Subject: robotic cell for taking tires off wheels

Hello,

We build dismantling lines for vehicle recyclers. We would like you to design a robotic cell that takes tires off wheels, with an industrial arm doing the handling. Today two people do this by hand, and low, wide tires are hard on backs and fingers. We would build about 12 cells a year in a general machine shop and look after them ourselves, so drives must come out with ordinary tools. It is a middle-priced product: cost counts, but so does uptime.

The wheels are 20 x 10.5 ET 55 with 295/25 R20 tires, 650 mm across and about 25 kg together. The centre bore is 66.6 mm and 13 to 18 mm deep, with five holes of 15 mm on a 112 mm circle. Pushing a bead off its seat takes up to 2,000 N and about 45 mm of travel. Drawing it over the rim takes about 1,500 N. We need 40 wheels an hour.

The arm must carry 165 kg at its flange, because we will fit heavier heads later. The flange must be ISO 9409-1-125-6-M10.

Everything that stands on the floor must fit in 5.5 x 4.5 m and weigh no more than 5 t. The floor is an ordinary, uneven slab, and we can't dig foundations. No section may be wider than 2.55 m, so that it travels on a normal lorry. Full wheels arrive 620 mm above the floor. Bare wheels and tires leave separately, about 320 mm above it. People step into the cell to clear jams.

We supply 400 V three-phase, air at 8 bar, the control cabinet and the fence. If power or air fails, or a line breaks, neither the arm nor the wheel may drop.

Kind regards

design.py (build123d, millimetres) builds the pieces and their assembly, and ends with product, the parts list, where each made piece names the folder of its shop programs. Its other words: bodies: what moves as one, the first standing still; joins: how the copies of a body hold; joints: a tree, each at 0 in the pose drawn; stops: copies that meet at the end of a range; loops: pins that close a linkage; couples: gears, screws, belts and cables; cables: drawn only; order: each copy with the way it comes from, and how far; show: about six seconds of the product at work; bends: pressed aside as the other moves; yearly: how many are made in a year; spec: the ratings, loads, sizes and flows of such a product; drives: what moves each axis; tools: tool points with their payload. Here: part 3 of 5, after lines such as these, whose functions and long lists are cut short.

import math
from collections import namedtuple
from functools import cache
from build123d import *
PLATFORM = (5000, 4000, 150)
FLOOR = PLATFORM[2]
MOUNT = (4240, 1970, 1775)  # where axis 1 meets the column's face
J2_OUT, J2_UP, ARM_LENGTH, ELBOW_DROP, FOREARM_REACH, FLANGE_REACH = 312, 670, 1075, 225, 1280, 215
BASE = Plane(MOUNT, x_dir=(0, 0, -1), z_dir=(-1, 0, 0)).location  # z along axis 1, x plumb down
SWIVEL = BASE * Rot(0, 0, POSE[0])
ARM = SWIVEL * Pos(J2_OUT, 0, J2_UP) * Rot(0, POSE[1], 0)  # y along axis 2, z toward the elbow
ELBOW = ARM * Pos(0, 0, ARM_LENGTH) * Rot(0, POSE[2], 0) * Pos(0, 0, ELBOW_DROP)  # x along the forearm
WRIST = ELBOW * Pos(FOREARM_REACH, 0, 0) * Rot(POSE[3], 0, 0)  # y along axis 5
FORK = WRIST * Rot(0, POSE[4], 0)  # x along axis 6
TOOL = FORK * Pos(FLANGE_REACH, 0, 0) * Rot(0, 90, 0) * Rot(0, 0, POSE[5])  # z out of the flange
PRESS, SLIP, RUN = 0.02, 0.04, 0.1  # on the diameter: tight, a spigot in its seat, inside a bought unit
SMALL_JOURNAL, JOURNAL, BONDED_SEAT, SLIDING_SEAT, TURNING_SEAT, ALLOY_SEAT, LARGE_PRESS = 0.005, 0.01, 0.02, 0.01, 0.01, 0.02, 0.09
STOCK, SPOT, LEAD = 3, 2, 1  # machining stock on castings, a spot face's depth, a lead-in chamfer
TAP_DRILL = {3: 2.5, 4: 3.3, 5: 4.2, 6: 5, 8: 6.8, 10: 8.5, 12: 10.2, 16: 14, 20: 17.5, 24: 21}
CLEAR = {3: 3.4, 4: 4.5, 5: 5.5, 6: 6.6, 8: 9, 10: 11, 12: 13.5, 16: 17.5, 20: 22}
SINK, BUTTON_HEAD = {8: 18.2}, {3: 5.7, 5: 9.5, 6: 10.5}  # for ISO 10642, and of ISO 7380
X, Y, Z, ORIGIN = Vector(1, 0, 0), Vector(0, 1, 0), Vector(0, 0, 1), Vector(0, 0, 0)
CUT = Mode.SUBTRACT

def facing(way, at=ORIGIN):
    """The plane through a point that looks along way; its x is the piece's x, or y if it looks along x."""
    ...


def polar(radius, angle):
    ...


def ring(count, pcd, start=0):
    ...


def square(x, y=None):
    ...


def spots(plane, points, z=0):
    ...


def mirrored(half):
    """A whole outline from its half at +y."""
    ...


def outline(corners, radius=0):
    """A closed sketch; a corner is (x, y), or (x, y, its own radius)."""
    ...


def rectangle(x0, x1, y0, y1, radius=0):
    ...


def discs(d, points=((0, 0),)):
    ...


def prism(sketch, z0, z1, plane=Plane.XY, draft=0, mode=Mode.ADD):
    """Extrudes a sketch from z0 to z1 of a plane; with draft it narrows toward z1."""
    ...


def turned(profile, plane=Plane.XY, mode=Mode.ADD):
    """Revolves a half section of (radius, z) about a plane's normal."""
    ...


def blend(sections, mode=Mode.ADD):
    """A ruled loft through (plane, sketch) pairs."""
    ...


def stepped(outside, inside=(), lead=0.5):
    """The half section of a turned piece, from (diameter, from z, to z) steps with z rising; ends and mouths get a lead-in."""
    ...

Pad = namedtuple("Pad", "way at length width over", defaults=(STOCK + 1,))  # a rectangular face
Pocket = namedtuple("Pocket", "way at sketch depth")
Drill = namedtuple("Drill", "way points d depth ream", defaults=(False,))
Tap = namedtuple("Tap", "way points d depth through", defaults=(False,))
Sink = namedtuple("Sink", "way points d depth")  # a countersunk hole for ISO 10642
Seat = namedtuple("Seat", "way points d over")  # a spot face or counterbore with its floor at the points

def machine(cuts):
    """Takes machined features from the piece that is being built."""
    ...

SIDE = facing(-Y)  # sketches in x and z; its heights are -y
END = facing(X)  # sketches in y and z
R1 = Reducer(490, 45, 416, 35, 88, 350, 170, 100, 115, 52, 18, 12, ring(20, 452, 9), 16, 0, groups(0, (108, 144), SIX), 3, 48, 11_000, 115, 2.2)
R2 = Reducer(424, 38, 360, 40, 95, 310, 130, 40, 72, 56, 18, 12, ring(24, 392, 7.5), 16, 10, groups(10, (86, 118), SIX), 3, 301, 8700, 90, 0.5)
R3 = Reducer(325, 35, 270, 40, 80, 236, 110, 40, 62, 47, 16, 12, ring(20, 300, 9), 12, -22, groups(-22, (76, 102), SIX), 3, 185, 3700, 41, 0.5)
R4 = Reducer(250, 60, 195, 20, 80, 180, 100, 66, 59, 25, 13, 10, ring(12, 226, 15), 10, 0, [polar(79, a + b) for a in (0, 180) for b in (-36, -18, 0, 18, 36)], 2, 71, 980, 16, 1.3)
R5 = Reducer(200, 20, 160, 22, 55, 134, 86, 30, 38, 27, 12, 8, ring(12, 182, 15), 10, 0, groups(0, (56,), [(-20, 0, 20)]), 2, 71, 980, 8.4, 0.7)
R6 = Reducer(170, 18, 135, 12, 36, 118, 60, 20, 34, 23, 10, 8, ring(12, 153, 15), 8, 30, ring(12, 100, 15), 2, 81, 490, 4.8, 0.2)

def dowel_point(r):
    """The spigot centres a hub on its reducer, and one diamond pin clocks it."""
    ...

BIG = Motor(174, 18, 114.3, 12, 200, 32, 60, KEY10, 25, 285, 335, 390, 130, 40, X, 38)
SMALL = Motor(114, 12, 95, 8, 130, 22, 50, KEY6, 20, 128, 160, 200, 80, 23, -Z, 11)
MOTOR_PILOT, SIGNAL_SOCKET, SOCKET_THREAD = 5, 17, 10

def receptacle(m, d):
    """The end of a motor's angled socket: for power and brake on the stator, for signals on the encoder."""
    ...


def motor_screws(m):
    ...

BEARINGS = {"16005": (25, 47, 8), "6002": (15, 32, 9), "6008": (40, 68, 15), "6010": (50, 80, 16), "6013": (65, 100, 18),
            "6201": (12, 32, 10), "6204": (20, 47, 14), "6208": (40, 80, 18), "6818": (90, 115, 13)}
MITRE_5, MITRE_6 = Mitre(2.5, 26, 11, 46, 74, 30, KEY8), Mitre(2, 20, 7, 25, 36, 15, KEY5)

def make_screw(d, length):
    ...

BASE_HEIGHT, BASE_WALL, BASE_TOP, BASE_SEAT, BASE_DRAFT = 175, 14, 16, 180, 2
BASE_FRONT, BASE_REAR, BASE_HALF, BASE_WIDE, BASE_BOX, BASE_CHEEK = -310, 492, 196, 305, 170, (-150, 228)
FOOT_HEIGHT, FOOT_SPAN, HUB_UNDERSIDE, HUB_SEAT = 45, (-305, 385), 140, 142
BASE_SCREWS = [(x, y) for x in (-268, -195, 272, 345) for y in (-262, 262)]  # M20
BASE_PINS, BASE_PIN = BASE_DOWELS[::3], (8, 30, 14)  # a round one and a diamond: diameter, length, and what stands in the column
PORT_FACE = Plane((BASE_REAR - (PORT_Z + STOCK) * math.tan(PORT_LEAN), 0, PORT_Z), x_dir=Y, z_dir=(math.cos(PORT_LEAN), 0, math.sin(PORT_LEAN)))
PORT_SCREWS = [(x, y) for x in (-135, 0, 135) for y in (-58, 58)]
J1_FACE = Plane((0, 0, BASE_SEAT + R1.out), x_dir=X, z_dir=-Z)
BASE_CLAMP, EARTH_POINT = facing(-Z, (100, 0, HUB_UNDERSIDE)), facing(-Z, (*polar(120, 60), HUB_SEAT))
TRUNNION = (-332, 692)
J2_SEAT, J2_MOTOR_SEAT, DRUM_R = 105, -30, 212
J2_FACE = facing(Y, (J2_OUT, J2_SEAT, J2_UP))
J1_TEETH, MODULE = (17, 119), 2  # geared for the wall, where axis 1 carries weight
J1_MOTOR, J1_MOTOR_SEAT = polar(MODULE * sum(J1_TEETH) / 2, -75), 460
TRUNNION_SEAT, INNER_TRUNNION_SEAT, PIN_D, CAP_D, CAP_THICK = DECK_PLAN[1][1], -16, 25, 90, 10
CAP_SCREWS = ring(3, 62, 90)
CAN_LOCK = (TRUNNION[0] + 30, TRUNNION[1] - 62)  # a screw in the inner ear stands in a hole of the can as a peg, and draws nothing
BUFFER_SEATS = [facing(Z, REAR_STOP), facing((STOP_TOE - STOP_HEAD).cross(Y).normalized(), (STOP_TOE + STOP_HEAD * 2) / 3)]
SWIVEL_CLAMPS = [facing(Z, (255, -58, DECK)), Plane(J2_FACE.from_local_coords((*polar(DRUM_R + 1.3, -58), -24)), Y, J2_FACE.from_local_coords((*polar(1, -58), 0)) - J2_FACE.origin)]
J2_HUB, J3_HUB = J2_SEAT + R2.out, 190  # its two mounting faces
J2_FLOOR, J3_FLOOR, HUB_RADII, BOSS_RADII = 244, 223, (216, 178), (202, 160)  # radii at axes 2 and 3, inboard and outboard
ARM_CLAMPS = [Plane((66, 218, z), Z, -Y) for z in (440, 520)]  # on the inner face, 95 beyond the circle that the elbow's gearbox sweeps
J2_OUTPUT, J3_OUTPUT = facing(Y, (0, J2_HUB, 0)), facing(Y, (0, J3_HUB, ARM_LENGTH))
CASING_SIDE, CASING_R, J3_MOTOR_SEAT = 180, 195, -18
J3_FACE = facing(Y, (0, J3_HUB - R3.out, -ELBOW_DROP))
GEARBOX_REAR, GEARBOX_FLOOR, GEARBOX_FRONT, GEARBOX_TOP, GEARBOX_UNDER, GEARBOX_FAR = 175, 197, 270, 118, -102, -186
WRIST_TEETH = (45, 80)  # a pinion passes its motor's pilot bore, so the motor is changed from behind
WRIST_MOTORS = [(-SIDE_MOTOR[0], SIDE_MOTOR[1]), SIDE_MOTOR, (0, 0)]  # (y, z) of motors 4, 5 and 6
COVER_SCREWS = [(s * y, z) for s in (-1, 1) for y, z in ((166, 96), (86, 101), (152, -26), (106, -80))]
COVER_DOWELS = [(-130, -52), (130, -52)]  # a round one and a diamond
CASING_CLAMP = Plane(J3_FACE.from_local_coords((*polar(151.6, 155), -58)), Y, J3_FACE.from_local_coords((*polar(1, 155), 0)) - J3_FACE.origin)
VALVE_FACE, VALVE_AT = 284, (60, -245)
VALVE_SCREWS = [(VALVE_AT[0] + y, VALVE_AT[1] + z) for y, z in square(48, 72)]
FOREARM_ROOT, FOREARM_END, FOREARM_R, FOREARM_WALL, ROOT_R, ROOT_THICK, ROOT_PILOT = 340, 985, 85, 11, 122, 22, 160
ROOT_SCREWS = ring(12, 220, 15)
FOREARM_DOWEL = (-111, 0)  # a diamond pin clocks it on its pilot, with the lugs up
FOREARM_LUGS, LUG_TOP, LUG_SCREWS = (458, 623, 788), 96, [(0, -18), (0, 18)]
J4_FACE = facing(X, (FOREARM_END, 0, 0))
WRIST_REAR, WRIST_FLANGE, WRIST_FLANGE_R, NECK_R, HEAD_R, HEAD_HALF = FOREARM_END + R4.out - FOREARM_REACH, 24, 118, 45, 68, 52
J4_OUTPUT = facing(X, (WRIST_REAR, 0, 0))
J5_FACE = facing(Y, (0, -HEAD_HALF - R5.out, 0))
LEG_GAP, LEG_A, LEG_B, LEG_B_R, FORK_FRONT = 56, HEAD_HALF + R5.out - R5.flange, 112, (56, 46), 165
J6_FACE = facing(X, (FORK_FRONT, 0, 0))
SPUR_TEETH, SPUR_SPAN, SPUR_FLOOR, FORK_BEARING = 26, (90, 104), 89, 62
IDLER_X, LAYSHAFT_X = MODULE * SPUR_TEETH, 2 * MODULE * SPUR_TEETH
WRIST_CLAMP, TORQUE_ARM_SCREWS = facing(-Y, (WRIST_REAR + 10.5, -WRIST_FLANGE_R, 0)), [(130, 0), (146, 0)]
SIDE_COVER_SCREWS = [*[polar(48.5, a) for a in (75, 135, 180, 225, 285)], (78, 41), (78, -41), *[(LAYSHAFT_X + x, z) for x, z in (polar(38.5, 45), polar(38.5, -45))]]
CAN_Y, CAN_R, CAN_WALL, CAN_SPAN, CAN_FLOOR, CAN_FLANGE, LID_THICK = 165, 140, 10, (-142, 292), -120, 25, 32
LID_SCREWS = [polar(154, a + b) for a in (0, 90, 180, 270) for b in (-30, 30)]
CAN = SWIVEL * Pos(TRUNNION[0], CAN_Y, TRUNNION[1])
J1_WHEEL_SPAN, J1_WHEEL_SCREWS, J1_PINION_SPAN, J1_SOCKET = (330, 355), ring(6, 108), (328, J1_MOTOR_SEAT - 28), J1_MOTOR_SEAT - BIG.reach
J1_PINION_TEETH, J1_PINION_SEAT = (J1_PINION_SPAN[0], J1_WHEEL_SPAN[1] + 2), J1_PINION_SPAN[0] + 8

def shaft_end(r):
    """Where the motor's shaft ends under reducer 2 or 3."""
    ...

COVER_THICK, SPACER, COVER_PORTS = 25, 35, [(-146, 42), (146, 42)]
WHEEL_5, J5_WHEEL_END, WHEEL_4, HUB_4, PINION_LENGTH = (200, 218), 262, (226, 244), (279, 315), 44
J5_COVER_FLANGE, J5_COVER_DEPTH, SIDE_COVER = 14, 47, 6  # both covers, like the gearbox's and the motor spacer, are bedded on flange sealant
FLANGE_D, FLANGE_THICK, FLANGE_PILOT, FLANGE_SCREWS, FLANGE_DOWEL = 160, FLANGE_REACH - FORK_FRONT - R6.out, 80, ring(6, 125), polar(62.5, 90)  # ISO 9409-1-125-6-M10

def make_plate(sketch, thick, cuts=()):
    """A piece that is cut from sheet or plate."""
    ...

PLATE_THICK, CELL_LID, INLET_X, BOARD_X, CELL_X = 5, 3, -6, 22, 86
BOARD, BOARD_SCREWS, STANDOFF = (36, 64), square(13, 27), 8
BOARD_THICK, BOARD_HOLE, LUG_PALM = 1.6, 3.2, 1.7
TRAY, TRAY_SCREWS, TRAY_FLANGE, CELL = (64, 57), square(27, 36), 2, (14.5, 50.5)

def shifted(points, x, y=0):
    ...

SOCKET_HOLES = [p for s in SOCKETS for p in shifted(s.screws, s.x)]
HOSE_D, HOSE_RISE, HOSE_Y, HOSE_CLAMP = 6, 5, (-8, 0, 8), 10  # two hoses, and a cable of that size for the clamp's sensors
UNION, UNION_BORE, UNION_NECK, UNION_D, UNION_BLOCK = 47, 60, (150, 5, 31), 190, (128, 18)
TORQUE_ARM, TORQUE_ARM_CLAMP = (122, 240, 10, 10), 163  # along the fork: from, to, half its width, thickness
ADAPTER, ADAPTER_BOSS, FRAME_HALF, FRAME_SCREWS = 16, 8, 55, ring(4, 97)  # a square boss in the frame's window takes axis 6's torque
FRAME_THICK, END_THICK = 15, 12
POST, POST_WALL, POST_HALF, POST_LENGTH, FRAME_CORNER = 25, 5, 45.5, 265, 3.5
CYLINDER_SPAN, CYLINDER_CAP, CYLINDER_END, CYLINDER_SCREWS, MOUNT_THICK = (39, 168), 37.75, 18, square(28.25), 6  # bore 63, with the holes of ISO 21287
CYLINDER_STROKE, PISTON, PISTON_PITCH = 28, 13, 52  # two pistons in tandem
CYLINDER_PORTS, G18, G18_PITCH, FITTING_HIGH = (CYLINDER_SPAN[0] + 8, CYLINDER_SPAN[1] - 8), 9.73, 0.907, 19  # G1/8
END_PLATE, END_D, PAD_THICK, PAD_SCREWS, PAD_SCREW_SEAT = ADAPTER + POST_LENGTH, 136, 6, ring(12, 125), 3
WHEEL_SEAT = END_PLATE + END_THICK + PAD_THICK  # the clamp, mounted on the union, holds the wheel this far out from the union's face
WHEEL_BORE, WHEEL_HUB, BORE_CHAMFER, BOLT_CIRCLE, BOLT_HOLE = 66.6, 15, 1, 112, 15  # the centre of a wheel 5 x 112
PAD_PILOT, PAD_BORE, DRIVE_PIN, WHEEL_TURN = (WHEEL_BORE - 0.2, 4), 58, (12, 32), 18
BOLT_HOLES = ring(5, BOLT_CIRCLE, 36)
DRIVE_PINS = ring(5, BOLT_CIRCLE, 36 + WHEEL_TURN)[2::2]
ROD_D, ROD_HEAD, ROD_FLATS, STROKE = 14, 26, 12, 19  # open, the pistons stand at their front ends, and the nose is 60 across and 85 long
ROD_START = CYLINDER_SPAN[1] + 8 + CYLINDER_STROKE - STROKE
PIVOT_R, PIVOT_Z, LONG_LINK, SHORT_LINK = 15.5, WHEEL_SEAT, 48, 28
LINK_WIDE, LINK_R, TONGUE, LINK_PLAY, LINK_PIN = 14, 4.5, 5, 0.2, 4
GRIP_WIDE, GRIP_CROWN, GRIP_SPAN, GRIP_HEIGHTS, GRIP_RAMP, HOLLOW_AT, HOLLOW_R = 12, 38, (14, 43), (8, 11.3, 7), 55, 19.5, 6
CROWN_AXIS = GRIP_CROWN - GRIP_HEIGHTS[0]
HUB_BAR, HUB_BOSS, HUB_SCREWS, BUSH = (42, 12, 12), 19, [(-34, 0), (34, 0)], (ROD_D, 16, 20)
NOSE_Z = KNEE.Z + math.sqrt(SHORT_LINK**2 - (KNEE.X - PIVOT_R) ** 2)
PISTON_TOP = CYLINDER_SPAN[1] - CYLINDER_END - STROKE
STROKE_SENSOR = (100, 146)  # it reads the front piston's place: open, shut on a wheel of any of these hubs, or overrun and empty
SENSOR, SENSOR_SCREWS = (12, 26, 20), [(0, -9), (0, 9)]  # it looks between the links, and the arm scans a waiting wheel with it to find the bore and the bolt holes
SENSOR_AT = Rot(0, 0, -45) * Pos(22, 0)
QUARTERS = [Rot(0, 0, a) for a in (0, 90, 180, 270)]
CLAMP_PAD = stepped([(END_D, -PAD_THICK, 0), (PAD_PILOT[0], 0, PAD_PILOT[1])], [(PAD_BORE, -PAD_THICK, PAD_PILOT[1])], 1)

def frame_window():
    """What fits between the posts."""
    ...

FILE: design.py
def frame_plan():
    """The posts stand in notches, whose corners are relieved for them."""
    inner, edge, notch, r = POST_HALF - POST_WALL, POST_HALF + 0.15, POST_HALF - POST - FRAME_CORNER, FRAME_CORNER
    corner = [(inner, notch, 0), (edge, notch, r), (edge, edge, 0), (notch, edge, r), (notch, inner, 0)]
    window = [(x * c - y * s, x * s + y * c, radius) for c, s in ((1, 0), (0, 1), (-1, 0), (0, -1)) for x, y, radius in corner]
    with BuildSketch() as plan:
        RectangleRounded(2 * FRAME_HALF, 2 * FRAME_HALF, 1)
        add([outline(window), discs(2 * r, square(edge - 0.68 * r))], mode=CUT)
    return plan.sketch


def frame_cuts():
    return [Drill(Z, spots(Plane.XY, FRAME_SCREWS, FRAME_THICK), CLEAR[6], FRAME_THICK + 1)]


def make_clamp_post():
    with BuildPart() as post:
        prism(outline([(0, 0), (POST, 0), (POST, POST_WALL), (POST_WALL, POST_WALL), (POST_WALL, POST), (0, POST)]), 0, POST_LENGTH)
    return post.part


def mount_plan():
    return holed(holed(frame_window(), 24, [(0, 0)]), CLEAR[8], CYLINDER_SCREWS)


def mount_cuts():
    return [Tap(Z, spots(Plane(SENSOR_AT), SENSOR_SCREWS, MOUNT_THICK), 3, MOUNT_THICK + 1, True),
            Drill(Z, spots(Plane.XY, HUB_SCREWS, MOUNT_THICK), 7, MOUNT_THICK + 1)]  # for the driver of the link hub's screws


def washer_plan(d, hole, holes=(), size=0):
    with BuildSketch() as plan:
        Circle(d / 2)
        Circle(hole / 2, mode=CUT)
        if holes:
            add(discs(size, holes), mode=CUT)
    return plan.sketch


def end_plate_cuts():
    return [Drill(Z, spots(Plane.XY, DRIVE_PINS, END_THICK), DRIVE_PIN[0] - PRESS, END_THICK + 1, True),
            *[Tap(Z, spots(Plane.XY, points, END_THICK), d, END_THICK + 1, True) for d, points in ((3, PAD_SCREWS), (5, HUB_SCREWS))]]


def end_plate_plan():
    return washer_plan(END_D, 50, CYLINDER_SCREWS, 14)  # the cylinder's screws go in through it


def pad_cuts():
    seats = spots(Plane.XY, PAD_SCREWS, -PAD_SCREW_SEAT)
    return [Seat(Z, seats, 6.5, PAD_SCREW_SEAT), Drill(Z, seats, CLEAR[3], PAD_THICK - PAD_SCREW_SEAT + 0.5), Drill(Z, spots(Plane.XY, DRIVE_PINS), DRIVE_PIN[0] + 0.2, PAD_THICK + 0.5)]


def make_clamp_pad():
    with BuildPart() as pad:
        turned(CLAMP_PAD)
        machine(pad_cuts())
    return pad.part


def make_button_screw(d, length):
    r, high = BUTTON_HEAD[d] / 2, 0.55 * d
    with BuildPart() as screw:
        turned([(0, -length), (d / 2, -length), (d / 2, 0), (r, 0), (r, high, 0.85 * high), (0, high)])
        prism(outline(ring(6, 0.77 * d)), high, 0.2 * d, mode=CUT)
    return screw.part


def make_sunk_screw(d, length):
    head = 1.12 * d
    with BuildPart() as screw:
        turned([(0, -length), (d / 2, -length), (d / 2, d / 2 - head), (head, 0), (0, 0)])
        prism(outline(ring(6, 0.74 * d)), 0, -0.36 * d, mode=CUT)
    return screw.part


def sunk(d):
    """How far under the face a countersunk head comes to rest."""
    return SINK[d] / 2 - 1.12 * d


def make_air_cylinder():
    (low, high), front = CYLINDER_SPAN, CYLINDER_SPAN[1] - CYLINDER_END
    cap = outline(mirrored([(CYLINDER_CAP, CYLINDER_CAP - 4), (CYLINDER_CAP - 4, CYLINDER_CAP), (4 - CYLINDER_CAP, CYLINDER_CAP), (-CYLINDER_CAP, CYLINDER_CAP - 4)]))
    with BuildPart() as barrel:
        prism(cap, low, low + CYLINDER_END)
        prism(cap, front, high)
        prism(discs(68), low, high)
        prism(discs(8, CYLINDER_SCREWS), low + CYLINDER_END, front)  # tie rods
        for top in (front, front - PISTON_PITCH):
            prism(discs(63), top - CYLINDER_STROKE - PISTON, top, mode=CUT)
        prism(discs(16 + RUN), front - PISTON_PITCH, high, mode=CUT)
        prism(discs(9, CYLINDER_SCREWS), low, low + 5, mode=CUT)  # the sockets of the tie rods' nuts
        prism(discs(8, CYLINDER_SCREWS), high, high - 16, mode=CUT)
        prism(discs(G18, [(0, z) for z in CYLINDER_PORTS]), CYLINDER_CAP, CYLINDER_CAP - 7.5, END, mode=CUT)
    return barrel.part


def make_air_piston():
    rear = PISTON_TOP - PISTON_PITCH
    with BuildPart() as piston:
        turned(stepped([(63 - RUN, rear - PISTON, rear), (16, rear, PISTON_TOP - PISTON), (63 - RUN, PISTON_TOP - PISTON, PISTON_TOP), (16, PISTON_TOP, ROD_START)],
                       [(0, rear - PISTON, ROD_START - 16), (10, ROD_START - 16, ROD_START)]))
    return piston.part


def make_stroke_sensor():
    """It lies on the barrel, across from the ports."""
    with BuildPart() as sensor:
        prism(rectangle(-40, -30, -6, 6, 1), *STROKE_SENSOR)
        prism(discs(68), *STROKE_SENSOR, mode=CUT)
    return sensor.part


def make_wheel_sensor():
    with BuildPart() as sensor:
        prism(outline(square(SENSOR[0] / 2, SENSOR[1] / 2), 2), 0, SENSOR[2])
        prism(discs(7), SENSOR[2], SENSOR[2] - 1, mode=CUT)  # the lens
        prism(discs(CLEAR[3], SENSOR_SCREWS), 0, SENSOR[2], mode=CUT)
    return sensor.part


def make_air_fitting():
    with BuildPart() as fitting:
        turned(stepped([(G18, -6, 0), (11.8, 0, FITTING_HIGH)]))
        prism(outline(ring(6, 15)), 0, 5)
        turned(stepped([(HOSE_D, 2, FITTING_HIGH)], lead=0), mode=CUT)
        prism(discs(4.5), -6, 2, mode=CUT)
    return fitting.part


def make_rod_stud():
    with BuildPart() as stud:
        turned(stepped([(10, -30, 0)], lead=0.6))
    return stud.part


ROD_SPAN = (ROD_START, NOSE_Z - 2.5)
CLAMP_ROD = stepped([(16, ROD_START, ROD_START + ROD_HEAD), (ROD_D, ROD_START + ROD_HEAD, NOSE_Z - 5), (12, NOSE_Z - 5, ROD_SPAN[1])], lead=0.3)


def pull_rod_cuts():
    flats = [Pad(side, side * (ROD_FLATS / 2) + Z * (NOSE_Z - 30), 12, 10, 2) for side in (X, -X)]  # for a spanner
    return [*flats, Tap(-Z, [Vector(0, 0, ROD_SPAN[0])], 10, 18), Tap(Z, [Vector(0, 0, ROD_SPAN[1])], 6, 14)]


def make_clamp_rod():
    with BuildPart() as rod:
        turned(CLAMP_ROD)
        machine(pull_rod_cuts())
    return rod.part


def cross_plan(width, reach, boss=0):
    with BuildSketch() as plan:
        Rectangle(2 * reach, width)
        Rectangle(width, 2 * reach)
        if boss:
            Circle(boss / 2)
        fillet([v for v in plan.vertices() if math.hypot(v.X, v.Y) < reach - 5 and min(abs(v.X), abs(v.Y)) > 1], 3.5)
    return plan.sketch


def pivot_holes(z, half, d):
    """A hole across each of the four arms."""
    return [Drill(Vector(*polar(1, a + 90)), [Vector(*polar(PIVOT_R, a), z) + Vector(*polar(half, a + 90))], d, 2 * half + 1, True) for a in (0, 90, 180, 270)]


def link_hub_cuts():
    back = END_PLATE - HUB_BAR[2]
    return [Drill(-Z, [Vector(0, 0, back)], BUSH[1], PIVOT_Z + LINK_R - back + 1, True), Drill(-Z, spots(Plane.XY, HUB_SCREWS, back), CLEAR[5], HUB_BAR[2] + 1), *pivot_holes(PIVOT_Z, TONGUE / 2, LINK_PIN + 0.03)]


def hub_bar_plan():
    with BuildSketch() as plan:
        RectangleRounded(2 * HUB_BAR[0], 2 * HUB_BAR[1], 3)
        RectangleRounded(2 * HUB_BAR[1], 2 * (PIVOT_R + LINK_R), 3)
        fillet([v for v in plan.vertices() if abs(abs(v.X) - HUB_BAR[1]) < 0.01 and abs(abs(v.Y) - HUB_BAR[1]) < 0.01], 4.5)
    return plan.sketch


def make_link_hub():
    with BuildPart() as hub:
        prism(hub_bar_plan(), END_PLATE - HUB_BAR[2], END_PLATE)
        prism(cross_plan(TONGUE, PIVOT_R + LINK_R, HUB_BOSS), END_PLATE, PIVOT_Z + LINK_R)
        machine(link_hub_cuts())
    return hub.part


def slot_plan(start, end):
    """A slot for a link's tongue along x, round at its start."""
    with BuildSketch() as plan:
        with Locations(((start + end) / 2, 0)):
            SlotOverall(abs(end - start), TONGUE + LINK_PLAY)
    return plan.sketch


def nose_cuts():
    slots = [Pocket(Z, (0, 0, NOSE_Z + 5), q * slot_plan(8, 28), 11) for q in QUARTERS]
    return [*slots, Drill(Z, [Vector(0, 0, NOSE_Z + 5)], CLEAR[6], 11), Seat(-Z, [Vector(0, 0, NOSE_Z - 2)], 12.1, 3), *pivot_holes(NOSE_Z, LINK_WIDE / 2, LINK_PIN - 0.02)]


def make_nose_hub():
    with BuildPart() as nose:
        prism(cross_plan(LINK_WIDE, PIVOT_R + LINK_R), NOSE_Z - 5, NOSE_Z + 5)
        machine(nose_cuts())
    return nose.part


def link_plan(length):
    with BuildSketch() as plan:
        SlotCenterPoint((length / 2, 0), (length, 0), 2 * LINK_R)
    return plan.sketch


def grip_line():
    """The grip's top as corners (along the link, over its pins, radius)."""
    (start, end), (low, crest, tail), ramp = GRIP_SPAN, GRIP_HEIGHTS, math.radians(GRIP_RAMP)
    toe = HOLLOW_AT + HOLLOW_R * math.tan(ramp / 2)
    return [(start, low, 0), (toe, low, HOLLOW_R), (toe + (crest - low) / math.tan(ramp), crest, 1), (end, tail, 0)]


def long_link_plan():
    """The grip is on its -y side, and runs out at 45 degrees."""
    line = grip_line()
    (start, low, _), (end, tail, _) = line[0], line[-1]
    with BuildSketch() as plan:
        add(link_plan(LONG_LINK))
        add(outline([(0, 0), (0, -LINK_R), (start - low + LINK_R, -LINK_R, 3.5), *[(x, -h, r) for x, h, r in line], (end + tail - LINK_R, -LINK_R, 3.5), (LONG_LINK, -LINK_R), (LONG_LINK, 0)]))
    return plan.sketch


def crown_section():
    """What the crown's radius sweeps, as (along the link, radius); its axis lies at CROWN_AXIS."""
    line = [(x, h + CROWN_AXIS, r) for x, h, r in grip_line()]
    return [(-LINK_WIDE, 0, 0), (-LINK_WIDE, line[0][1], 0), *line[1:], (LONG_LINK + LINK_WIDE, line[-1][1], 0), (LONG_LINK + LINK_WIDE, 0, 0)]


def long_link_cuts():
    slots = [Pocket(Y, (0, LINK_R, 0), slot_plan(a, b), 2 * LINK_R + 0.7) for a, b in ((9, -12), (LONG_LINK - 10, LONG_LINK + 12))]
    sides = [Pad(side, side * (GRIP_WIDE / 2) + Vector(LONG_LINK / 2, -LINK_R - 4), LONG_LINK, 8, 2) for side in (Z, -Z)]
    return [*slots, *sides, Drill(Z, [Vector(x, 0, LINK_WIDE / 2) for x in (0, LONG_LINK)], LINK_PIN - 0.02, LINK_WIDE + 1, True)]


def make_long_link():
    with BuildPart() as link:
        prism(long_link_plan(), -LINK_WIDE / 2, LINK_WIDE / 2)
        turned([(radius, x, r) for x, radius, r in crown_section()], facing(X, (0, CROWN_AXIS, 0)), Mode.INTERSECT)
        machine(long_link_cuts())
    return link.part


def short_link_cuts():
    return [Drill(Z, [Vector(x, 0, TONGUE) for x in (0, SHORT_LINK)], LINK_PIN + 0.03, TONGUE + 1, True)]


# ---------------------------------------------------------------- wheels and tires; z = 0 is the wheel's mounting face
TIRE_D, TIRE_WIDE, RIM_D, RIM_LIP_D, RIM_WIDE, TREAD_BLOCKS = 650, 300, 508, 548, 288, 44
WHEEL_OFFSET = 55  # ET 55: a bare wheel lies with its mounting face 89 above the rollers, clear of the open nose
TIRE_SPAN, RIM_SPAN = ((-wide / 2 - WHEEL_OFFSET, wide / 2 - WHEEL_OFFSET) for wide in (TIRE_WIDE, RIM_WIDE))
BEAD_GRIP = 1.4  # the steel-cored beads are so much smaller than their seats


def make_tire():
    (a, b), r, bead = TIRE_SPAN, TIRE_D / 2, (RIM_D - BEAD_GRIP) / 2
    mid, lip = (a + b) / 2, RIM_LIP_D / 2 + 1
    with BuildPart() as tire:
        turned([(bead, RIM_SPAN[0] + 8), (lip, RIM_SPAN[0] + 8), (lip + 6, a, 4), (r, a, 26), (r, b, 26), (lip + 6, b, 4), (lip, RIM_SPAN[1] - 8), (bead, RIM_SPAN[1] - 8),
                (bead, b - 30), (r - 16, b - 16, 18), (r - 16, a + 16, 18), (bead, a + 30)])
        for z in (mid - 62, mid, mid + 62):
            turned([(r - 7, z - 4), (r + 1, z - 5), (r + 1, z + 5), (r - 7, z + 4)], mode=CUT)
        sipes = [prism(outline([(y0, z0), (y0 + 9, z0), (y1 + 9, z1), (y1, z1)]), r - 7, r + 2, END, mode=Mode.PRIVATE)
                 for s in (-1, 1) for y0, z0, y1, z1 in ((-22, mid + 9 * s, 14, mid + 53 * s), (18, mid + 71 * s, -22, mid + 142 * s))]
        with PolarLocations(0, TREAD_BLOCKS):
            add(sipes, mode=CUT)
    return tire.part


def make_rim():
    (a, b), r, lip = RIM_SPAN, RIM_D / 2, RIM_LIP_D / 2
    with BuildPart() as rim:
        turned([(lip, a, 2), (lip, a + 8, 2), (r, a + 8), (r, a + 36), (r - 5, a + 44), (r - 5, b - 124), (r - 18, b - 112), (r - 18, b - 50), (r, b - 34), (r, b - 8), (lip, b - 8, 2), (lip, b, 2),
                (r - 6, b, 4), (r - 6, b - 30), (r - 24, b - 46), (r - 24, b - 115), (r - 11, b - 127), (r - 11, a + 42), (r - 6, a + 33), (r - 6, a, 4)])
    return rim.part


def make_wheel_centre():
    r, back, face, bore, c = RIM_D / 2 - 6, RIM_SPAN[1] - 28, RIM_SPAN[1] - 6, WHEEL_BORE / 2, BORE_CHAMFER
    with BuildPart() as centre:
        turned([(bore, c), (bore + c, 0), (78, 0), (84, back - 4), (72, face), (52, face), (50, WHEEL_HUB), (bore + c, WHEEL_HUB), (bore, WHEEL_HUB - c)])
        turned([(r, back), (r, face + 4), (r - 14, face + 4), (r - 14, back)])
        spoke = prism(outline(mirrored([(r - 6, 24), (150, 20), (62, 36)])), back, face, mode=Mode.PRIVATE)
        with PolarLocations(0, 5):
            add(spoke)
        prism(discs(BOLT_HOLE, BOLT_HOLES), 0, face, mode=CUT)
    return centre.part


# ---------------------------------------------------------------- column
SKIM, SKIM_SPAN = 3, (BASE_FRONT - 10, BASE_REAR + 10)  # after welding, the face is milled flat where the base sits
SKIM_TOOLING = [(x, y) for x in (-250, 380) for y in (-120, 120)]  # these holes hold it on the mill, and vent the column while it is welded
COLUMN_X = MOUNT[0] - SKIM
COLUMN = Pos(COLUMN_X, MOUNT[1], FLOOR)

COLUMN_WIDE, COLUMN_DEEP, COLUMN_HIGH, COLUMN_FACE, COLUMN_SKIN, COLUMN_FOOT = 610, 150, 1970, 30, 10, 25
COLUMN_WALL = COLUMN_HIGH - COLUMN_FOOT - COLUMN_SKIN
FOOT_LENGTH, GUSSET, COLUMN_ANCHORS = 470, (280, 220), [(x, y) for x in (300, 420) for y in (-250, 0, 250)]  # behind the column
GUSSET_Y = (-130, 130)
BACK_TOOLING = [(100, 0), (COLUMN_WALL - 100, 0)]  # two holes hold the back plate on the mill


def holed(sketch, d, points):
    with BuildSketch() as plan:
        add(sketch)
        add(discs(d, points), mode=CUT)
    return plan.sketch


def column_plan(width):
    return rectangle(0, COLUMN_WALL, -width / 2, width / 2)


def column_face_cuts():
    seat = Plane((MOUNT[2] - FLOOR - COLUMN_FOOT, 0, COLUMN_FACE - SKIM), -X, Z)
    return [Pad(Z, seat.from_local_coords((sum(SKIM_SPAN) / 2, 0)), SKIM_SPAN[1] - SKIM_SPAN[0], COLUMN_WIDE + 4),
            Drill(Z, spots(seat, SKIM_TOOLING, SKIM), 8, COLUMN_FACE + 1), Drill(Z, spots(seat, BASE_PINS), BASE_PIN[0], BASE_PIN[2] + 2, True), Tap(Z, spots(seat, BASE_SCREWS), 20, COLUMN_FACE - SKIM + 1, True)]


def column_back_cuts():
    return [Drill(Z, spots(Plane.XY, BACK_TOOLING, COLUMN_SKIN), 8, COLUMN_SKIN + 1)]


def column_foot_plan():
    return rectangle(0, FOOT_LENGTH, -COLUMN_WIDE / 2, COLUMN_WIDE / 2)


def column_foot_cuts():
    return [Drill(Z, spots(Plane.XY, COLUMN_ANCHORS, COLUMN_FOOT), CLEAR[20], COLUMN_FOOT + 1)]


def column_cap_plan():
    return rectangle(0, COLUMN_DEEP, -COLUMN_WIDE / 2, COLUMN_WIDE / 2)


def gusset_plan():
    return outline([(0, 0), (GUSSET[0], 0), (GUSSET[0], 20), (20, GUSSET[1]), (0, GUSSET[1])])


# ---------------------------------------------------------------- conveyors; each has its origin on the deck, under the middle of its first end
Tube = namedtuple("Tube", "wide high wall length start end", defaults=(0, 0))  # along z; a mitre moves its end by the tangent times x
CONVEYOR_LENGTH, CONVEYOR_WIDTH, RAIL_HIGH, RAIL_WIDE, RAIL_THICK, RAIL_BEND, RAIL_ACCESS = 2000, 1000, 105, 42, 3, 3, 18
ROLLER_D, ROLLER_AXLE, ROLLER_PITCH, ROLLER_Z, ROLLER_COUNT = 46, 12, 50, 40, 40
ROLLER_X = [(CONVEYOR_LENGTH - ROLLER_PITCH * (ROLLER_COUNT - 1)) / 2 + ROLLER_PITCH * k for k in range(ROLLER_COUNT)]
LEG, LEG_WALL, LEG_X, LEG_OUT, LEG_PLATE, LEG_ANCHORS = 40, 3, (25, CONVEYOR_LENGTH - 25), 24, 8, [(-36, 0), (36, 0)]
LONG_LEG, SHORT_LEG = (Tube(LEG, LEG, LEG_WALL, length) for length in (394, 96))
# The conveyors are level and have no drive: wheels and tires are pushed along them
CONVEYORS = [(Pos(2912, 580, FLOOR), LONG_LEG.length), (Pos(690, 1812, FLOOR), SHORT_LEG.length), (Pos(675, 3095, FLOOR), SHORT_LEG.length)]  # entrance, tire exit, wheel exit
LEG_SPOTS = [(x, s * (CONVEYOR_WIDTH / 2 + LEG_OUT)) for s in (1, -1) for x in LEG_X]


def rail_level(leg):
    return leg + 2 * LEG_PLATE


def make_conveyor_rail():
    """Along x, with its web's back on y = 0 and its flanges toward +y."""
    t, r = RAIL_THICK, RAIL_BEND
    with BuildPart() as rail:
        prism(outline([(RAIL_WIDE, 0), (0, 0, r + t), (0, RAIL_HIGH, r + t), (RAIL_WIDE, RAIL_HIGH), (RAIL_WIDE, RAIL_HIGH - t), (t, RAIL_HIGH - t, r), (t, t, r), (RAIL_WIDE, t)]), 0, CONVEYOR_LENGTH, END)
        prism(discs(ROLLER_AXLE + 0.3, [(x, ROLLER_Z) for x in ROLLER_X]), 1, -t - 1, SIDE, mode=CUT)
        prism(discs(CLEAR[8], [(x, LEG_OUT) for x in LEG_X]), 0, t, mode=CUT)
        prism(discs(RAIL_ACCESS, [(x, LEG_OUT) for x in LEG_X]), RAIL_HIGH - t, RAIL_HIGH, mode=CUT)  # for the driver
    return rail.part


def make_conveyor_roller():
    half = CONVEYOR_WIDTH / 2
    with BuildPart() as roller:
        prism(discs(ROLLER_D), 5 - half, half - 5)
        prism(discs(ROLLER_AXLE + 6), 0.2 - half, half - 0.2)
        prism(discs(ROLLER_AXLE), -half - 10, half + 10)
    return roller.part


def make_tube(t, cuts=()):
    a, b = (t.wide * math.tan(math.radians(m)) for m in (t.start, t.end))
    with BuildPart() as tube:
        with BuildSketch(Plane.XY.offset(-t.wide)):
            RectangleRounded(t.wide, t.high, 2 * t.wall)
            RectangleRounded(t.wide - 2 * t.wall, t.high - 2 * t.wall, t.wall, mode=CUT)
        extrude(amount=t.length + 2 * t.wide)
        prism(outline([(-t.wide, -a), (t.wide, a), (t.wide, t.length + b), (-t.wide, t.length - b)]), -t.high, t.high, SIDE, mode=Mode.INTERSECT)
        machine(cuts)
    return tube.part


def leg_foot_plan():
    return holed(outline(square(50, 32), 4), CLEAR[8], LEG_ANCHORS)


def leg_cap_plan():
    return outline(square(LEG / 2 + 4), 4)


def leg_cap_cuts():
    return [Tap(Z, [Vector(0, 0, LEG_PLATE)], 8, LEG_PLATE + 1, True)]


# ---------------------------------------------------------------- hook and bead rollers
HOOK_STAND, LOWER_STAND, UPPER_STAND = Pos(1683, 1143, FLOOR), Pos(2388, 1187, FLOOR), Pos(2000, 2453, FLOOR)
STAND_PLATE, STAND_THICK, STAND_ANCHORS = 300, 12, square(125)
MAST, MAST_WALL, BRACE_LEAN, BRACE_FOOT, CAP = 50, 4, 30, 118, 4
BRACE = Tube(35, 35, 3, (BRACE_FOOT - MAST / 2) / math.sin(math.radians(BRACE_LEAN)), -BRACE_LEAN, 90 - BRACE_LEAN)
HOOK_MAST, LOWER_MAST, UPPER_MAST, UPPER_BEAM, UPPER_DROP = (Tube(MAST, MAST, MAST_WALL, *cut) for cut in ((348,), (440,), (883, 0, 45), (320, -45, 45), (217, 45, 0)))
AXLE_D, AXLE_INSET = 20, 12  # so near its mast's end that a roller stands 54 proud of the cap; a bead is off its seat at 44
LOWER_AXLE, UPPER_AXLE = LOWER_MAST.length - AXLE_INSET, UPPER_DROP.length - AXLE_INSET
UPPER_FOOT, UPPER_ANCHORS, KNEE_BRACE = (150, 65), square(120, 42), 90
ROLLER_SEAT = (BEARINGS["6204"][1] - 4 * PRESS) / 2
ROLLER_WEB = (22, 24)  # it is caught between the two bearings, so the roller stays when the plastic creeps
ROLLER_BEARINGS, AXLE_END = (ROLLER_WEB[0] - BEARINGS["6204"][2], ROLLER_WEB[1]), ROLLER_WEB[1] + BEARINGS["6204"][2]
BEAD_ROLLER = [(ROLLER_SEAT, 8), (68, 8), (70, 10), (70, 16), (36, 48), (ROLLER_SEAT, 48), (ROLLER_SEAT, ROLLER_WEB[1]), (20, ROLLER_WEB[1]), (20, ROLLER_WEB[0]), (ROLLER_SEAT, ROLLER_WEB[0])]
BEAD_AXLE = stepped([(AXLE_D - 0.1, -MAST - 4, 0), (27, 0, ROLLER_BEARINGS[0]), (AXLE_D + JOURNAL, ROLLER_BEARINGS[0], AXLE_END - 0.5)])
HOOK_FOOT = Pad(-Z, ORIGIN, 54, 54, 5)
# Height, y of the middle, half width, half thickness: a straight back toward the rim's flange, and a barb that takes the bead
HOOK_ROWS = [(-STOCK, 0, 25, 25), (0, 0, 25, 25), (10, 1, 24, 23), (45, 8, 20, 15), (95, 14, 16, 8), (132, 16, 13, 6), (136, 11, 13, 11), (142, 12, 13, 10), (152, 17, 11, 5)]


def stand_plan():
    return holed(outline(square(STAND_PLATE / 2), 3), CLEAR[8], STAND_ANCHORS)


def upper_foot_plan():
    return holed(outline(square(*UPPER_FOOT), 3), CLEAR[8], UPPER_ANCHORS)


def mast_cap_plan():
    return outline(square(MAST / 2), 2 * MAST_WALL)


def knee_plan():
    return outline([(0, 0), (KNEE_BRACE, 0), (KNEE_BRACE, 8), (8, KNEE_BRACE), (0, KNEE_BRACE)])


def axle_hole(z, way):
    return [Drill(way, [way * (MAST / 2) + Z * z], AXLE_D, MAST + 1)]


def bead_axle_cuts():
    return [Tap(Z, [Vector(0, 0, AXLE_END - 0.5)], 8, 18)]


def make_bead_axle():
    with BuildPart() as axle:
        turned(BEAD_AXLE)
        machine(bead_axle_cuts())
    return axle.part


@cache
def hook_body():
    """A blade that tapers to a barbed lip, parted on x = 0."""
    def section(y, w, t):
        return outline([(0, y - t), (w, y - t + 1, t / 2), (w, y + t - 1, t / 2), (0, y + t), (-w, y + t - 1, t / 2), (-w, y - t + 1, t / 2)])
    with BuildPart() as hook:
        blend([(Plane.XY.offset(z), section(y, w, t)) for z, y, w, t in HOOK_ROWS])
        low, high = HOOK_ROWS[0][0], HOOK_ROWS[-1][0]
        prism(outline([(0, low), (30, low + 1), (30, high - 1), (0, high), (-30, high - 1), (-30, low + 1)]), -40, 40, SIDE, mode=Mode.INTERSECT)
    return hook.part


def make_hook():
    with BuildPart() as hook:
        add(hook_body())
        machine([HOOK_FOOT])
    return hook.part


# ---------------------------------------------------------------- platform
DECK_THICK, DECK_GRID = 10, (2, 4)  # eight plates that the laser's table takes, butt welded and ground flush
DECK_PLATE = (PLATFORM[0] / DECK_GRID[0], PLATFORM[1] / DECK_GRID[1])
DECK_CORNERS = [(i * DECK_PLATE[0], j * DECK_PLATE[1]) for i in range(DECK_GRID[0]) for j in range(DECK_GRID[1])]
BEAM, BEAM_WALL, ANCHOR_PAD = (80, FLOOR - DECK_THICK), 5, 30
# It is two weldments, neither wider than a lorry. The left one's deck laps onto the right one's first beam, and is screwed to it
SPLIT = DECK_PLATE[0] - BEAM[0] / 2
HALVES, SPLIT_SCREWS = [(0, SPLIT), (SPLIT, PLATFORM[0])], [(DECK_PLATE[0] - 20, y) for y in range(250, PLATFORM[1], 500)]
LEFT_BEAM, LONG_BEAM, END_BEAM = (Tube(*BEAM, BEAM_WALL, side - BEAM[0], -45, 45) for side in (SPLIT, PLATFORM[0] - SPLIT, PLATFORM[1]))
PAD_BAY = (COLUMN_X - BEAM[0] / 2, COLUMN_X + FOOT_LENGTH + BEAM[0] / 2)
CROSS_BEAMS = (900, 1700, (DECK_PLATE[0] + PAD_BAY[0]) / 2, *PAD_BAY)
CROSS_BEAM = Tube(*BEAM, BEAM_WALL, PLATFORM[1] - 2 * BEAM[0])
SPINE_Y = [MOUNT[1] + s * (COLUMN_WIDE + BEAM[0]) / 2 for s in (-1, 1)]  # two rows of short beams lead the column's moment under the arm
SPINE_BEAM, PAD_BEAM = (Tube(*BEAM, BEAM_WALL, CROSS_BEAMS[k + 1] - CROSS_BEAMS[k] - BEAM[0]) for k in (2, 3))
# Each jack block, under a hole in the deck, takes an eye bolt M24 at its top for lifting, and has a hollow levelling screw at its foot.
# The site's anchors M12 go through these screws into the floor. Three stand along each end beam, and four round the column
JACK, JACK_THREAD, JACK_HOLE, LEVELLER = 50, 24, 26, (50, 14)  # the screw's length and key
JACK_OFF = (BEAM[0] + JACK) / 2
JACKS = [*[(x, y) for a, b in HALVES for x in (a + BEAM[0] + JACK / 2, b - BEAM[0] - JACK / 2) for y in (BEAM[0] + JACK / 2, 2450, PLATFORM[1] - BEAM[0] - JACK / 2)],
         *[(x, y) for x in (PAD_BAY[0] - JACK_OFF, PAD_BAY[1] + JACK_OFF) for y in (SPINE_Y[0] - JACK_OFF, SPINE_Y[1] + JACK_OFF)]]
LEG_HOLES = [(at * Pos(x + a, y + b)).position for at, _ in CONVEYORS for x, y in LEG_SPOTS for a, b in LEG_ANCHORS]
STAND_HOLES = [(at * Pos(p)).position for at, holes in ((HOOK_STAND, STAND_ANCHORS), (LOWER_STAND, STAND_ANCHORS), (UPPER_STAND, UPPER_ANCHORS)) for p in holes]


def on_deck(k, points):
    """Those of the points that lie on a plate, from its corner."""
    x, y = DECK_CORNERS[k]
    return [(p.X - x, p.Y - y) for p in points if 0 < p.X - x < DECK_PLATE[0] and 0 < p.Y - y < DECK_PLATE[1]]


def deck_plan(k):
    with BuildSketch() as plan:
        add(rectangle(0, DECK_PLATE[0], 0, DECK_PLATE[1]))
        for d, points in ((CLEAR[20], [(COLUMN * Pos(p)).position for p in COLUMN_ANCHORS]), (JACK_HOLE, map(Vector, JACKS))):
            if holes := on_deck(k, points):
                add(discs(d, holes), mode=CUT)
    return plan.sketch


def deck_cuts(k):
    taps, sinks = (spots(Plane.XY, on_deck(k, points), DECK_THICK) for points in (LEG_HOLES + STAND_HOLES, map(Vector, SPLIT_SCREWS)))
    return [c for c in (Tap(Z, taps, 8, DECK_THICK + 1, True), Sink(Z, sinks, 8, DECK_THICK + 1)) if c.points]


def make_deck_plate(k):
    return make_plate(deck_plan(k), DECK_THICK, deck_cuts(k))


def split_beam_cuts():
    return [Tap(-Y, [Vector(DECK_PLATE[0] - x, -BEAM[1] / 2, PLATFORM[1] - BEAM[0] / 2 - y) for x, y in SPLIT_SCREWS], 8, BEAM_WALL + 1, True)]


def jack_cuts():
    return [Drill(Z, [Z * BEAM[1]], TAP_DRILL[JACK_THREAD], BEAM[1] + 1), Tap(Z, [Z * BEAM[1]], JACK_THREAD, 36), Tap(-Z, [ORIGIN], JACK_THREAD, LEVELLER[0] + 6)]


def make_levelling_screw():
    length, key = LEVELLER
    with BuildPart() as screw:
        turned(stepped([(JACK_THREAD, 0, length)], lead=1.5))
        prism(outline(ring(6, key / math.cos(math.pi / 6))), 0, length, mode=CUT)
    return screw.part


def anchor_pad_cuts():
    return [Tap(Z, spots(Plane.XY, COLUMN_ANCHORS, ANCHOR_PAD), 20, ANCHOR_PAD + 1, True)]


# ---------------------------------------------------------------- places
def on(frame, plane, z=0, turn=0):
    return frame * plane.location * Pos(0, 0, z) * Rot(0, 0, turn)


def along(frame, x=0, turn=0):
    """A turned piece on the frame's x axis."""
    return on(frame, END, x, turn)


def azimuth(place, toward):
    way = (place.inverse() * Pos(toward)).position
    return math.degrees(math.atan2(way.Y, way.X))


def meshed(place, teeth, mate, mate_teeth, contact):
    """Turns a gear so that its teeth fall into its mate's gaps at a point of their pitch circles."""
    def tangent(p):
        axis = Plane(p).z_dir
        return axis.cross(contact - p.position)
    same = math.copysign(1, tangent(place).dot(tangent(mate)))
    phase = azimuth(mate, contact) * mate_teeth / 360
    return place * Rot(0, 0, azimuth(place, contact) - (same * phase + 0.5) % 1 * 360 / teeth)


def spur_mesh(place, teeth, mate, mate_teeth):
    way = (mate.inverse() * place).position
    return meshed(place, teeth, mate, mate_teeth, (mate * Pos(Vector(way.X, way.Y).normalized() * (MODULE * mate_teeth / 2))).position)


def mitre_mesh(place, mate, gear):
    return meshed(place, gear.teeth, mate, gear.teeth, mate.position + (Plane(place).z_dir + Plane(mate).z_dir) * (gear.module * gear.teeth / 2))


def key_at(shaft, key, d, z):
    return shaft * Plane((d / 2 - key.shaft, 0, z), x_dir=Z, z_dir=X).location


def diamond_at(frame, plane, at, centre=(0, 0), sign=1):
    """A diamond pin in a joint's face, with its play toward the spigot or round dowel at centre; its shank lies on the side of sign."""
    pin, locator = spots(plane, [at, centre])
    return frame * Plane(pin, pin - locator, plane.z_dir * sign).location


def point(frame, p=ORIGIN):
    return list((frame * Pos(p)).position)


def way(frame, direction=Z):
    return list((frame * Pos(direction)).position - frame.position)


# Each reducer's case and carrier
CASES = [on(SWIVEL, J1_FACE), on(SWIVEL, J2_FACE), on(ELBOW, J3_FACE), on(ELBOW, J4_FACE), on(FORK, J5_FACE), on(FORK, J6_FACE)]
CARRIERS = [on(BASE, J1_FACE), on(ARM, J2_OUTPUT, -R2.out), on(ARM, J3_OUTPUT, -R3.out), on(WRIST, J4_OUTPUT, -R4.out), on(WRIST, J5_FACE), TOOL * Pos(0, 0, -FLANGE_THICK - R6.out)]
REDUCERS, MOTOR_SIZES = [R1, R2, R3, R4, R5, R6], 3 * [BIG] + 3 * [SMALL]
# Each motor's flange, turned so that its sockets face the harness
MOTORS = [on(SWIVEL, facing(-Z, (*J1_MOTOR, J1_MOTOR_SEAT)), 0, -90), on(SWIVEL, J2_FACE, J2_MOTOR_SEAT - J2_SEAT, 180), on(ELBOW, J3_FACE, J3_MOTOR_SEAT - J3_FACE.origin.Y, 180),
          *[on(ELBOW, facing(X, (GEARBOX_REAR - back, y, z)), 0, turn) for (y, z), back, turn in zip(WRIST_MOTORS, (0, 0, SPACER), (0, 180, 180))]]
J1_SHAFT = spur_mesh(SWIVEL * Pos(J1_MOTOR), J1_TEETH[0], SWIVEL, J1_TEETH[1])
CROSS, LAYSHAFT = on(FORK, facing(Y)), on(FORK, facing(Y, (LAYSHAFT_X, 0, 0)))
IDLER_AT = spur_mesh(on(FORK, facing(Y, (IDLER_X, 0, 0))), SPUR_TEETH, CROSS, SPUR_TEETH)
J6_MITRE = mitre_mesh(along(FORK, LAYSHAFT_X), LAYSHAFT, MITRE_6)
INNER_MITRE = mitre_mesh(on(WRIST, facing(-X)), CROSS, MITRE_6)
INNER_LINE = INNER_MITRE * Rot(180, 0, 0) * Pos(0, 0, -FOREARM_REACH)
J5_MITRE = on(WRIST, facing(-Y))
MIDDLE_MITRE = mitre_mesh(on(WRIST, facing(-X)), J5_MITRE, MITRE_5)
SLEEVE_AT = MIDDLE_MITRE * Rot(180, 0, 0)
OUTER_LINE = MIDDLE_LINE = SLEEVE_AT * Pos(0, 0, -FOREARM_REACH)
J4_PINION = spur_mesh(on(ELBOW, facing(-X, (WHEEL_4[1], *WRIST_MOTORS[0]))), WRIST_TEETH[0], OUTER_LINE, WRIST_TEETH[1])
J5_PINION = spur_mesh(on(ELBOW, facing(X, (WHEEL_5[0], *WRIST_MOTORS[1]))), WRIST_TEETH[0], MIDDLE_LINE, WRIST_TEETH[1])
ROTORS = [J1_SHAFT * Pos(0, 0, J1_MOTOR_SEAT) * Rot(180, 0, 0), on(SWIVEL, J2_FACE, J2_MOTOR_SEAT - J2_SEAT), on(ELBOW, J3_FACE, J3_MOTOR_SEAT - J3_FACE.origin.Y),
          J4_PINION * Pos(0, 0, WHEEL_4[1] - GEARBOX_REAR) * Rot(180, 0, 0), J5_PINION * Pos(0, 0, GEARBOX_REAR - WHEEL_5[0]), INNER_LINE * Pos(0, 0, GEARBOX_REAR - SPACER)]

PORT_AT = on(BASE, PORT_FACE)
BOARD_AT = PORT_AT * Pos(BOARD_X, 0, -2 * STANDOFF) * Rot(0, 180, 0)
OUTER_CAP = on(SWIVEL, facing(Y, (TRUNNION[0], TRUNNION_SEAT, TRUNNION[1])))
INNER_CAP = on(SWIVEL, facing(-Y, (TRUNNION[0], INNER_TRUNNION_SEAT, TRUNNION[1])))
VALVE = on(ELBOW, facing(X, (VALVE_FACE, *VALVE_AT)))
LUGS = [ELBOW * Pos(x, 0, LUG_TOP) for x in FOREARM_LUGS]
HARNESS_CLAMPS = [*[on(SWIVEL, p) for p in SWIVEL_CLAMPS], on(ELBOW, CASING_CLAMP), *[on(ARM, p) for p in ARM_CLAMPS], on(BASE, BASE_CLAMP)]
BUFFERS = [on(SWIVEL, p) for p in BUFFER_SEATS]
DIAMOND_PINS = [diamond_at(ARM, J2_OUTPUT, dowel_point(R2)), diamond_at(ARM, J3_OUTPUT, dowel_point(R3)),
                diamond_at(ELBOW, END.offset(GEARBOX_FRONT), *COVER_DOWELS[::-1]), diamond_at(ELBOW, END.offset(FOREARM_ROOT), FOREARM_DOWEL, sign=-1)]
EARTH = on(BASE, EARTH_POINT)
POWER_PLUGS = [on(at, receptacle(m, m.socket)) for at, m in zip(MOTORS, MOTOR_SIZES)]
SIGNAL_PLUGS = [on(at, receptacle(m, SIGNAL_SOCKET)) for at, m in zip(MOTORS, MOTOR_SIZES)]
UNION_STATOR, TORQUE_ARM_AT = along(FORK, FLANGE_REACH), on(FORK, SIDE, LEG_A)
WRIST_CLAMPS = [on(WRIST, WRIST_CLAMP), TORQUE_ARM_AT * Pos(TORQUE_ARM_CLAMP, 0, TORQUE_ARM[3])]
CLAMP = TOOL * Pos(0, 0, UNION)
CYLINDER = CLAMP * Rot(0, 0, -90)
FITTINGS = [on(CYLINDER, facing(X, (CYLINDER_CAP, 0, z))) for z in CYLINDER_PORTS]
WHEEL_SENSOR = CLAMP * Pos(0, 0, CYLINDER_SPAN[1] + MOUNT_THICK) * SENSOR_AT
SIDE_COVER_AT = on(FORK, SIDE, -LEG_B - SIDE_COVER)
FRAME_CORNERS = [[Vector(x + (a + b) / 2, y + PLATFORM[1] / 2, BEAM[1] / 2) for x, y in square((b - a - BEAM[0]) / 2, END_BEAM.length / 2)] for a, b in HALVES]
LEFT_RIM, RIGHT_RIM = ([Plane(a, (b - a).cross(Z), b - a).location for a, b in zip(corners, corners[1:] + corners[:1])] for corners in FRAME_CORNERS)
DECK_PLACES = [Pos(x, y, BEAM[1]) for x, y in DECK_CORNERS]
BEAM_LEVEL = STAND_THICK + UPPER_MAST.length
DROP = UPPER_STAND * Plane((0, -UPPER_BEAM.length, BEAM_LEVEL), x_dir=Y, z_dir=-Z).location
BEAD_AXLES = [on(LOWER_STAND, facing(-Y, (0, -MAST / 2, STAND_THICK + LOWER_AXLE))), on(DROP, facing(X, (MAST / 2, 0, UPPER_AXLE)))]
LEGS = [(at * Pos(x, y), leg) for at, leg in CONVEYORS for x, y in LEG_SPOTS]
RAILS = [at * Pos(0, 0, rail_level(leg)) * side for at, leg in CONVEYORS for side in (Pos(0, CONVEYOR_WIDTH / 2), Pos(CONVEYOR_LENGTH, -CONVEYOR_WIDTH / 2) * Rot(0, 0, 180))]
ROLLERS = [on(at, facing(Y, (x, 0, rail_level(leg) + ROLLER_Z))) for at, leg in CONVEYORS for x in ROLLER_X]
BRACES = [at * q * Pos(BRACE_FOOT, 0, STAND_THICK) * Rot(0, -BRACE_LEAN, 0) for at, sides in ((HOOK_STAND, QUARTERS), (LOWER_STAND, QUARTERS), (UPPER_STAND, QUARTERS[::2])) for q in sides]


LYING = [(650, -10), (350, 20), (350, -35)]


def lying(conveyor, face):
    """A wheel or tire, outer side down on a conveyor."""
    at, leg = CONVEYORS[conveyor]
    return at * Pos(*LYING[conveyor], rail_level(leg) + ROLLER_Z + ROLLER_D / 2 + face) * Rot(180, 0, 0)


HELD, ARRIVING, LOOSE_TIRE, LOOSE_WHEEL = CLAMP * Pos(0, 0, WHEEL_SEAT) * Rot(0, 0, WHEEL_TURN), lying(0, TIRE_SPAN[1]), lying(1, TIRE_SPAN[1]), lying(2, RIM_SPAN[1])


def heads(frame, points, z=0, down=False):
    """Screws whose heads bear on the height z of a frame; down turns their heads toward -z."""
    return [frame * Pos(x, y, z) * Rot(180 * down, 0, 0) for x, y in points]


# Socket cap screws, grade 12.9, all set with thread locker: thread, length, body, places
SCREWS = {
    "Column anchor": (20, 65, "cell", heads(COLUMN, COLUMN_ANCHORS, COLUMN_FOOT)),
    "Stand anchor": (8, 20, "cell", [Pos(p + Z * STAND_THICK) for p in STAND_HOLES]),
    "Leg anchor": (8, 16, "cell", [Pos(p + Z * LEG_PLATE) for p in LEG_HOLES]),
    "Rail screw": (8, 12, "cell", [at * Pos(0, 0, rail_level(leg) + RAIL_THICK) for at, leg in LEGS]),
    "Roller screw": (8, 16, "cell", [at * Pos(0, 0, AXLE_END + 2) for at in BEAD_AXLES]),
    "Base screw": (20, 70, "cell", heads(BASE, BASE_SCREWS, FOOT_HEIGHT - 2)),
    "Port screw": (6, 16, "cell", heads(PORT_AT, PORT_SCREWS, PLATE_THICK)),
    "Socket screw": (4, 8, "cell", heads(PORT_AT, SOCKET_HOLES, PLATE_THICK + 4)),
    "Tray screw": (4, 10, "cell", heads(PORT_AT, shifted(TRAY_SCREWS, CELL_X), PLATE_THICK + TRAY_FLANGE + CELL_LID)),
    "Standoff screw": (3, 10, "cell", heads(PORT_AT, shifted(BOARD_SCREWS, BOARD_X), PLATE_THICK)),
    "Board screw": (3, 10, "cell", heads(BOARD_AT, BOARD_SCREWS, BOARD_THICK)),
    "Earth screw": (6, 12, "cell", heads(EARTH, [(0, 0)], LUG_PALM)),
    "J1 hub screw": (16, 65, "cell", heads(CARRIERS[0], R1.hub_screws, R1.out + BASE_SEAT - HUB_SEAT)),
    "J1 case screw": (12, 70, "swivel", heads(CASES[0], R1.screws, R1.flange)),
    "J1 wheel screw": (6, 35, "J1 input", heads(SWIVEL, J1_WHEEL_SCREWS, J1_WHEEL_SPAN[1])),
    "J1 pinion screw": (8, 80, "J1 rotor", heads(J1_SHAFT, [(0, 0)], J1_PINION_SEAT, True)),
    "J1 motor screw": (12, 40, "swivel", heads(MOTORS[0], motor_screws(BIG), -BIG.flange, True)),
    "J2 motor screw": (12, 40, "swivel", heads(MOTORS[1], motor_screws(BIG), -BIG.flange, True)),
    "J2 case screw": (12, 60, "swivel", heads(CASES[1], R2.screws, R2.flange)),
    "J2 gear screw": (8, 50, "J2 rotor", heads(CASES[1], [(0, 0)], shaft_end(R2) + 30)),
    "J2 hub screw": (16, 70, "lower arm", heads(on(ARM, J2_OUTPUT), R2.hub_screws, J2_FLOOR - J2_HUB - SPOT)),
    "Outer cap screw": (6, 14, "swivel", heads(OUTER_CAP, CAP_SCREWS, CAP_THICK - 6)),
    "Inner cap screw": (6, 14, "swivel", heads(INNER_CAP, CAP_SCREWS, CAP_THICK - 6)),
    "Can screw": (12, 45, "swivel", heads(on(SWIVEL, SIDE), [CAN_LOCK], -INNER_TRUNNION_SEAT)),
    "Lid screw": (10, 45, "swivel", heads(CAN, LID_SCREWS, CAN_SPAN[1] - CAN_FLANGE + 2, True)),
    "J3 hub screw": (12, 55, "lower arm", heads(on(ARM, J3_OUTPUT), R3.hub_screws, J3_FLOOR - J3_HUB - SPOT)),
    "J3 case screw": (12, 55, "elbow", heads(CASES[2], R3.screws, R3.flange)),
    "J3 gear screw": (8, 50, "J3 rotor", heads(CASES[2], [(0, 0)], shaft_end(R3) + 30)),
    "J3 motor screw": (12, 40, "elbow", heads(MOTORS[2], motor_screws(BIG), -BIG.flange, True)),
    "Side motor screw": (8, 25, "elbow", [at for motor in MOTORS[3:5] for at in heads(motor, motor_screws(SMALL), -SMALL.flange, True)]),
    "J6 motor screw": (8, 60, "elbow", heads(MOTORS[5], motor_screws(SMALL), -SMALL.flange, True)),
    "Cover screw": (10, 45, "elbow", heads(along(ELBOW), COVER_SCREWS, GEARBOX_FRONT + COVER_THICK)),
    "Valve screw": (6, 20, "elbow", heads(along(ELBOW), VALVE_SCREWS, VALVE_FACE + 8)),
    "Hose clamp screw": (6, 20, "elbow", [at for lug in LUGS for at in heads(lug, LUG_SCREWS, HOSE_CLAMP)]),
    "Forearm screw": (10, 40, "elbow", heads(along(ELBOW), ROOT_SCREWS, FOREARM_ROOT + ROOT_THICK - 1)),
    "J4 case screw": (10, 85, "elbow", heads(CASES[3], R4.screws, R4.flange)),
    "J4 hub screw": (10, 40, "wrist", heads(on(WRIST, J4_OUTPUT), R4.hub_screws, WRIST_FLANGE - 3)),
    "J5 hub screw": (10, 95, "wrist", heads(CARRIERS[4], R5.hub_screws, -R5.sink, True)),
    "J5 case screw": (8, 50, "fork", heads(CASES[4], R5.screws, -J5_COVER_FLANGE, True)),
    "Side cover screw": (5, 16, "fork", heads(on(FORK, SIDE), SIDE_COVER_SCREWS, -LEG_B - SIDE_COVER, True)),
    "J6 case screw": (8, 30, "fork", heads(CASES[5], R6.screws, R6.flange)),
    "Flange screw": (8, 16, "flange", heads(TOOL, R6.hub_screws, -8.5)),
    "Torque arm screw": (6, 20, "fork", heads(TORQUE_ARM_AT, TORQUE_ARM_SCREWS, TORQUE_ARM[3])),
    "Adapter screw": (10, 65, "flange", heads(CLAMP, FLANGE_SCREWS, ADAPTER - 10.5)),
    "Frame screw": (6, 30, "flange", heads(CLAMP, FRAME_SCREWS, ADAPTER + FRAME_THICK)),
    "Cylinder screw": (8, 18, "flange", heads(CLAMP, CYLINDER_SCREWS, CYLINDER_SPAN[1] + MOUNT_THICK)),
    "Link hub screw": (5, 20, "flange", heads(CLAMP, HUB_SCREWS, END_PLATE - HUB_BAR[2], True)),
    "Sensor screw": (3, 25, "flange", heads(WHEEL_SENSOR, SENSOR_SCREWS, SENSOR[2])),
}


def screws(name):
    d, length, _, places = SCREWS[name]
    return [at * make_screw(d, length) for at in places]
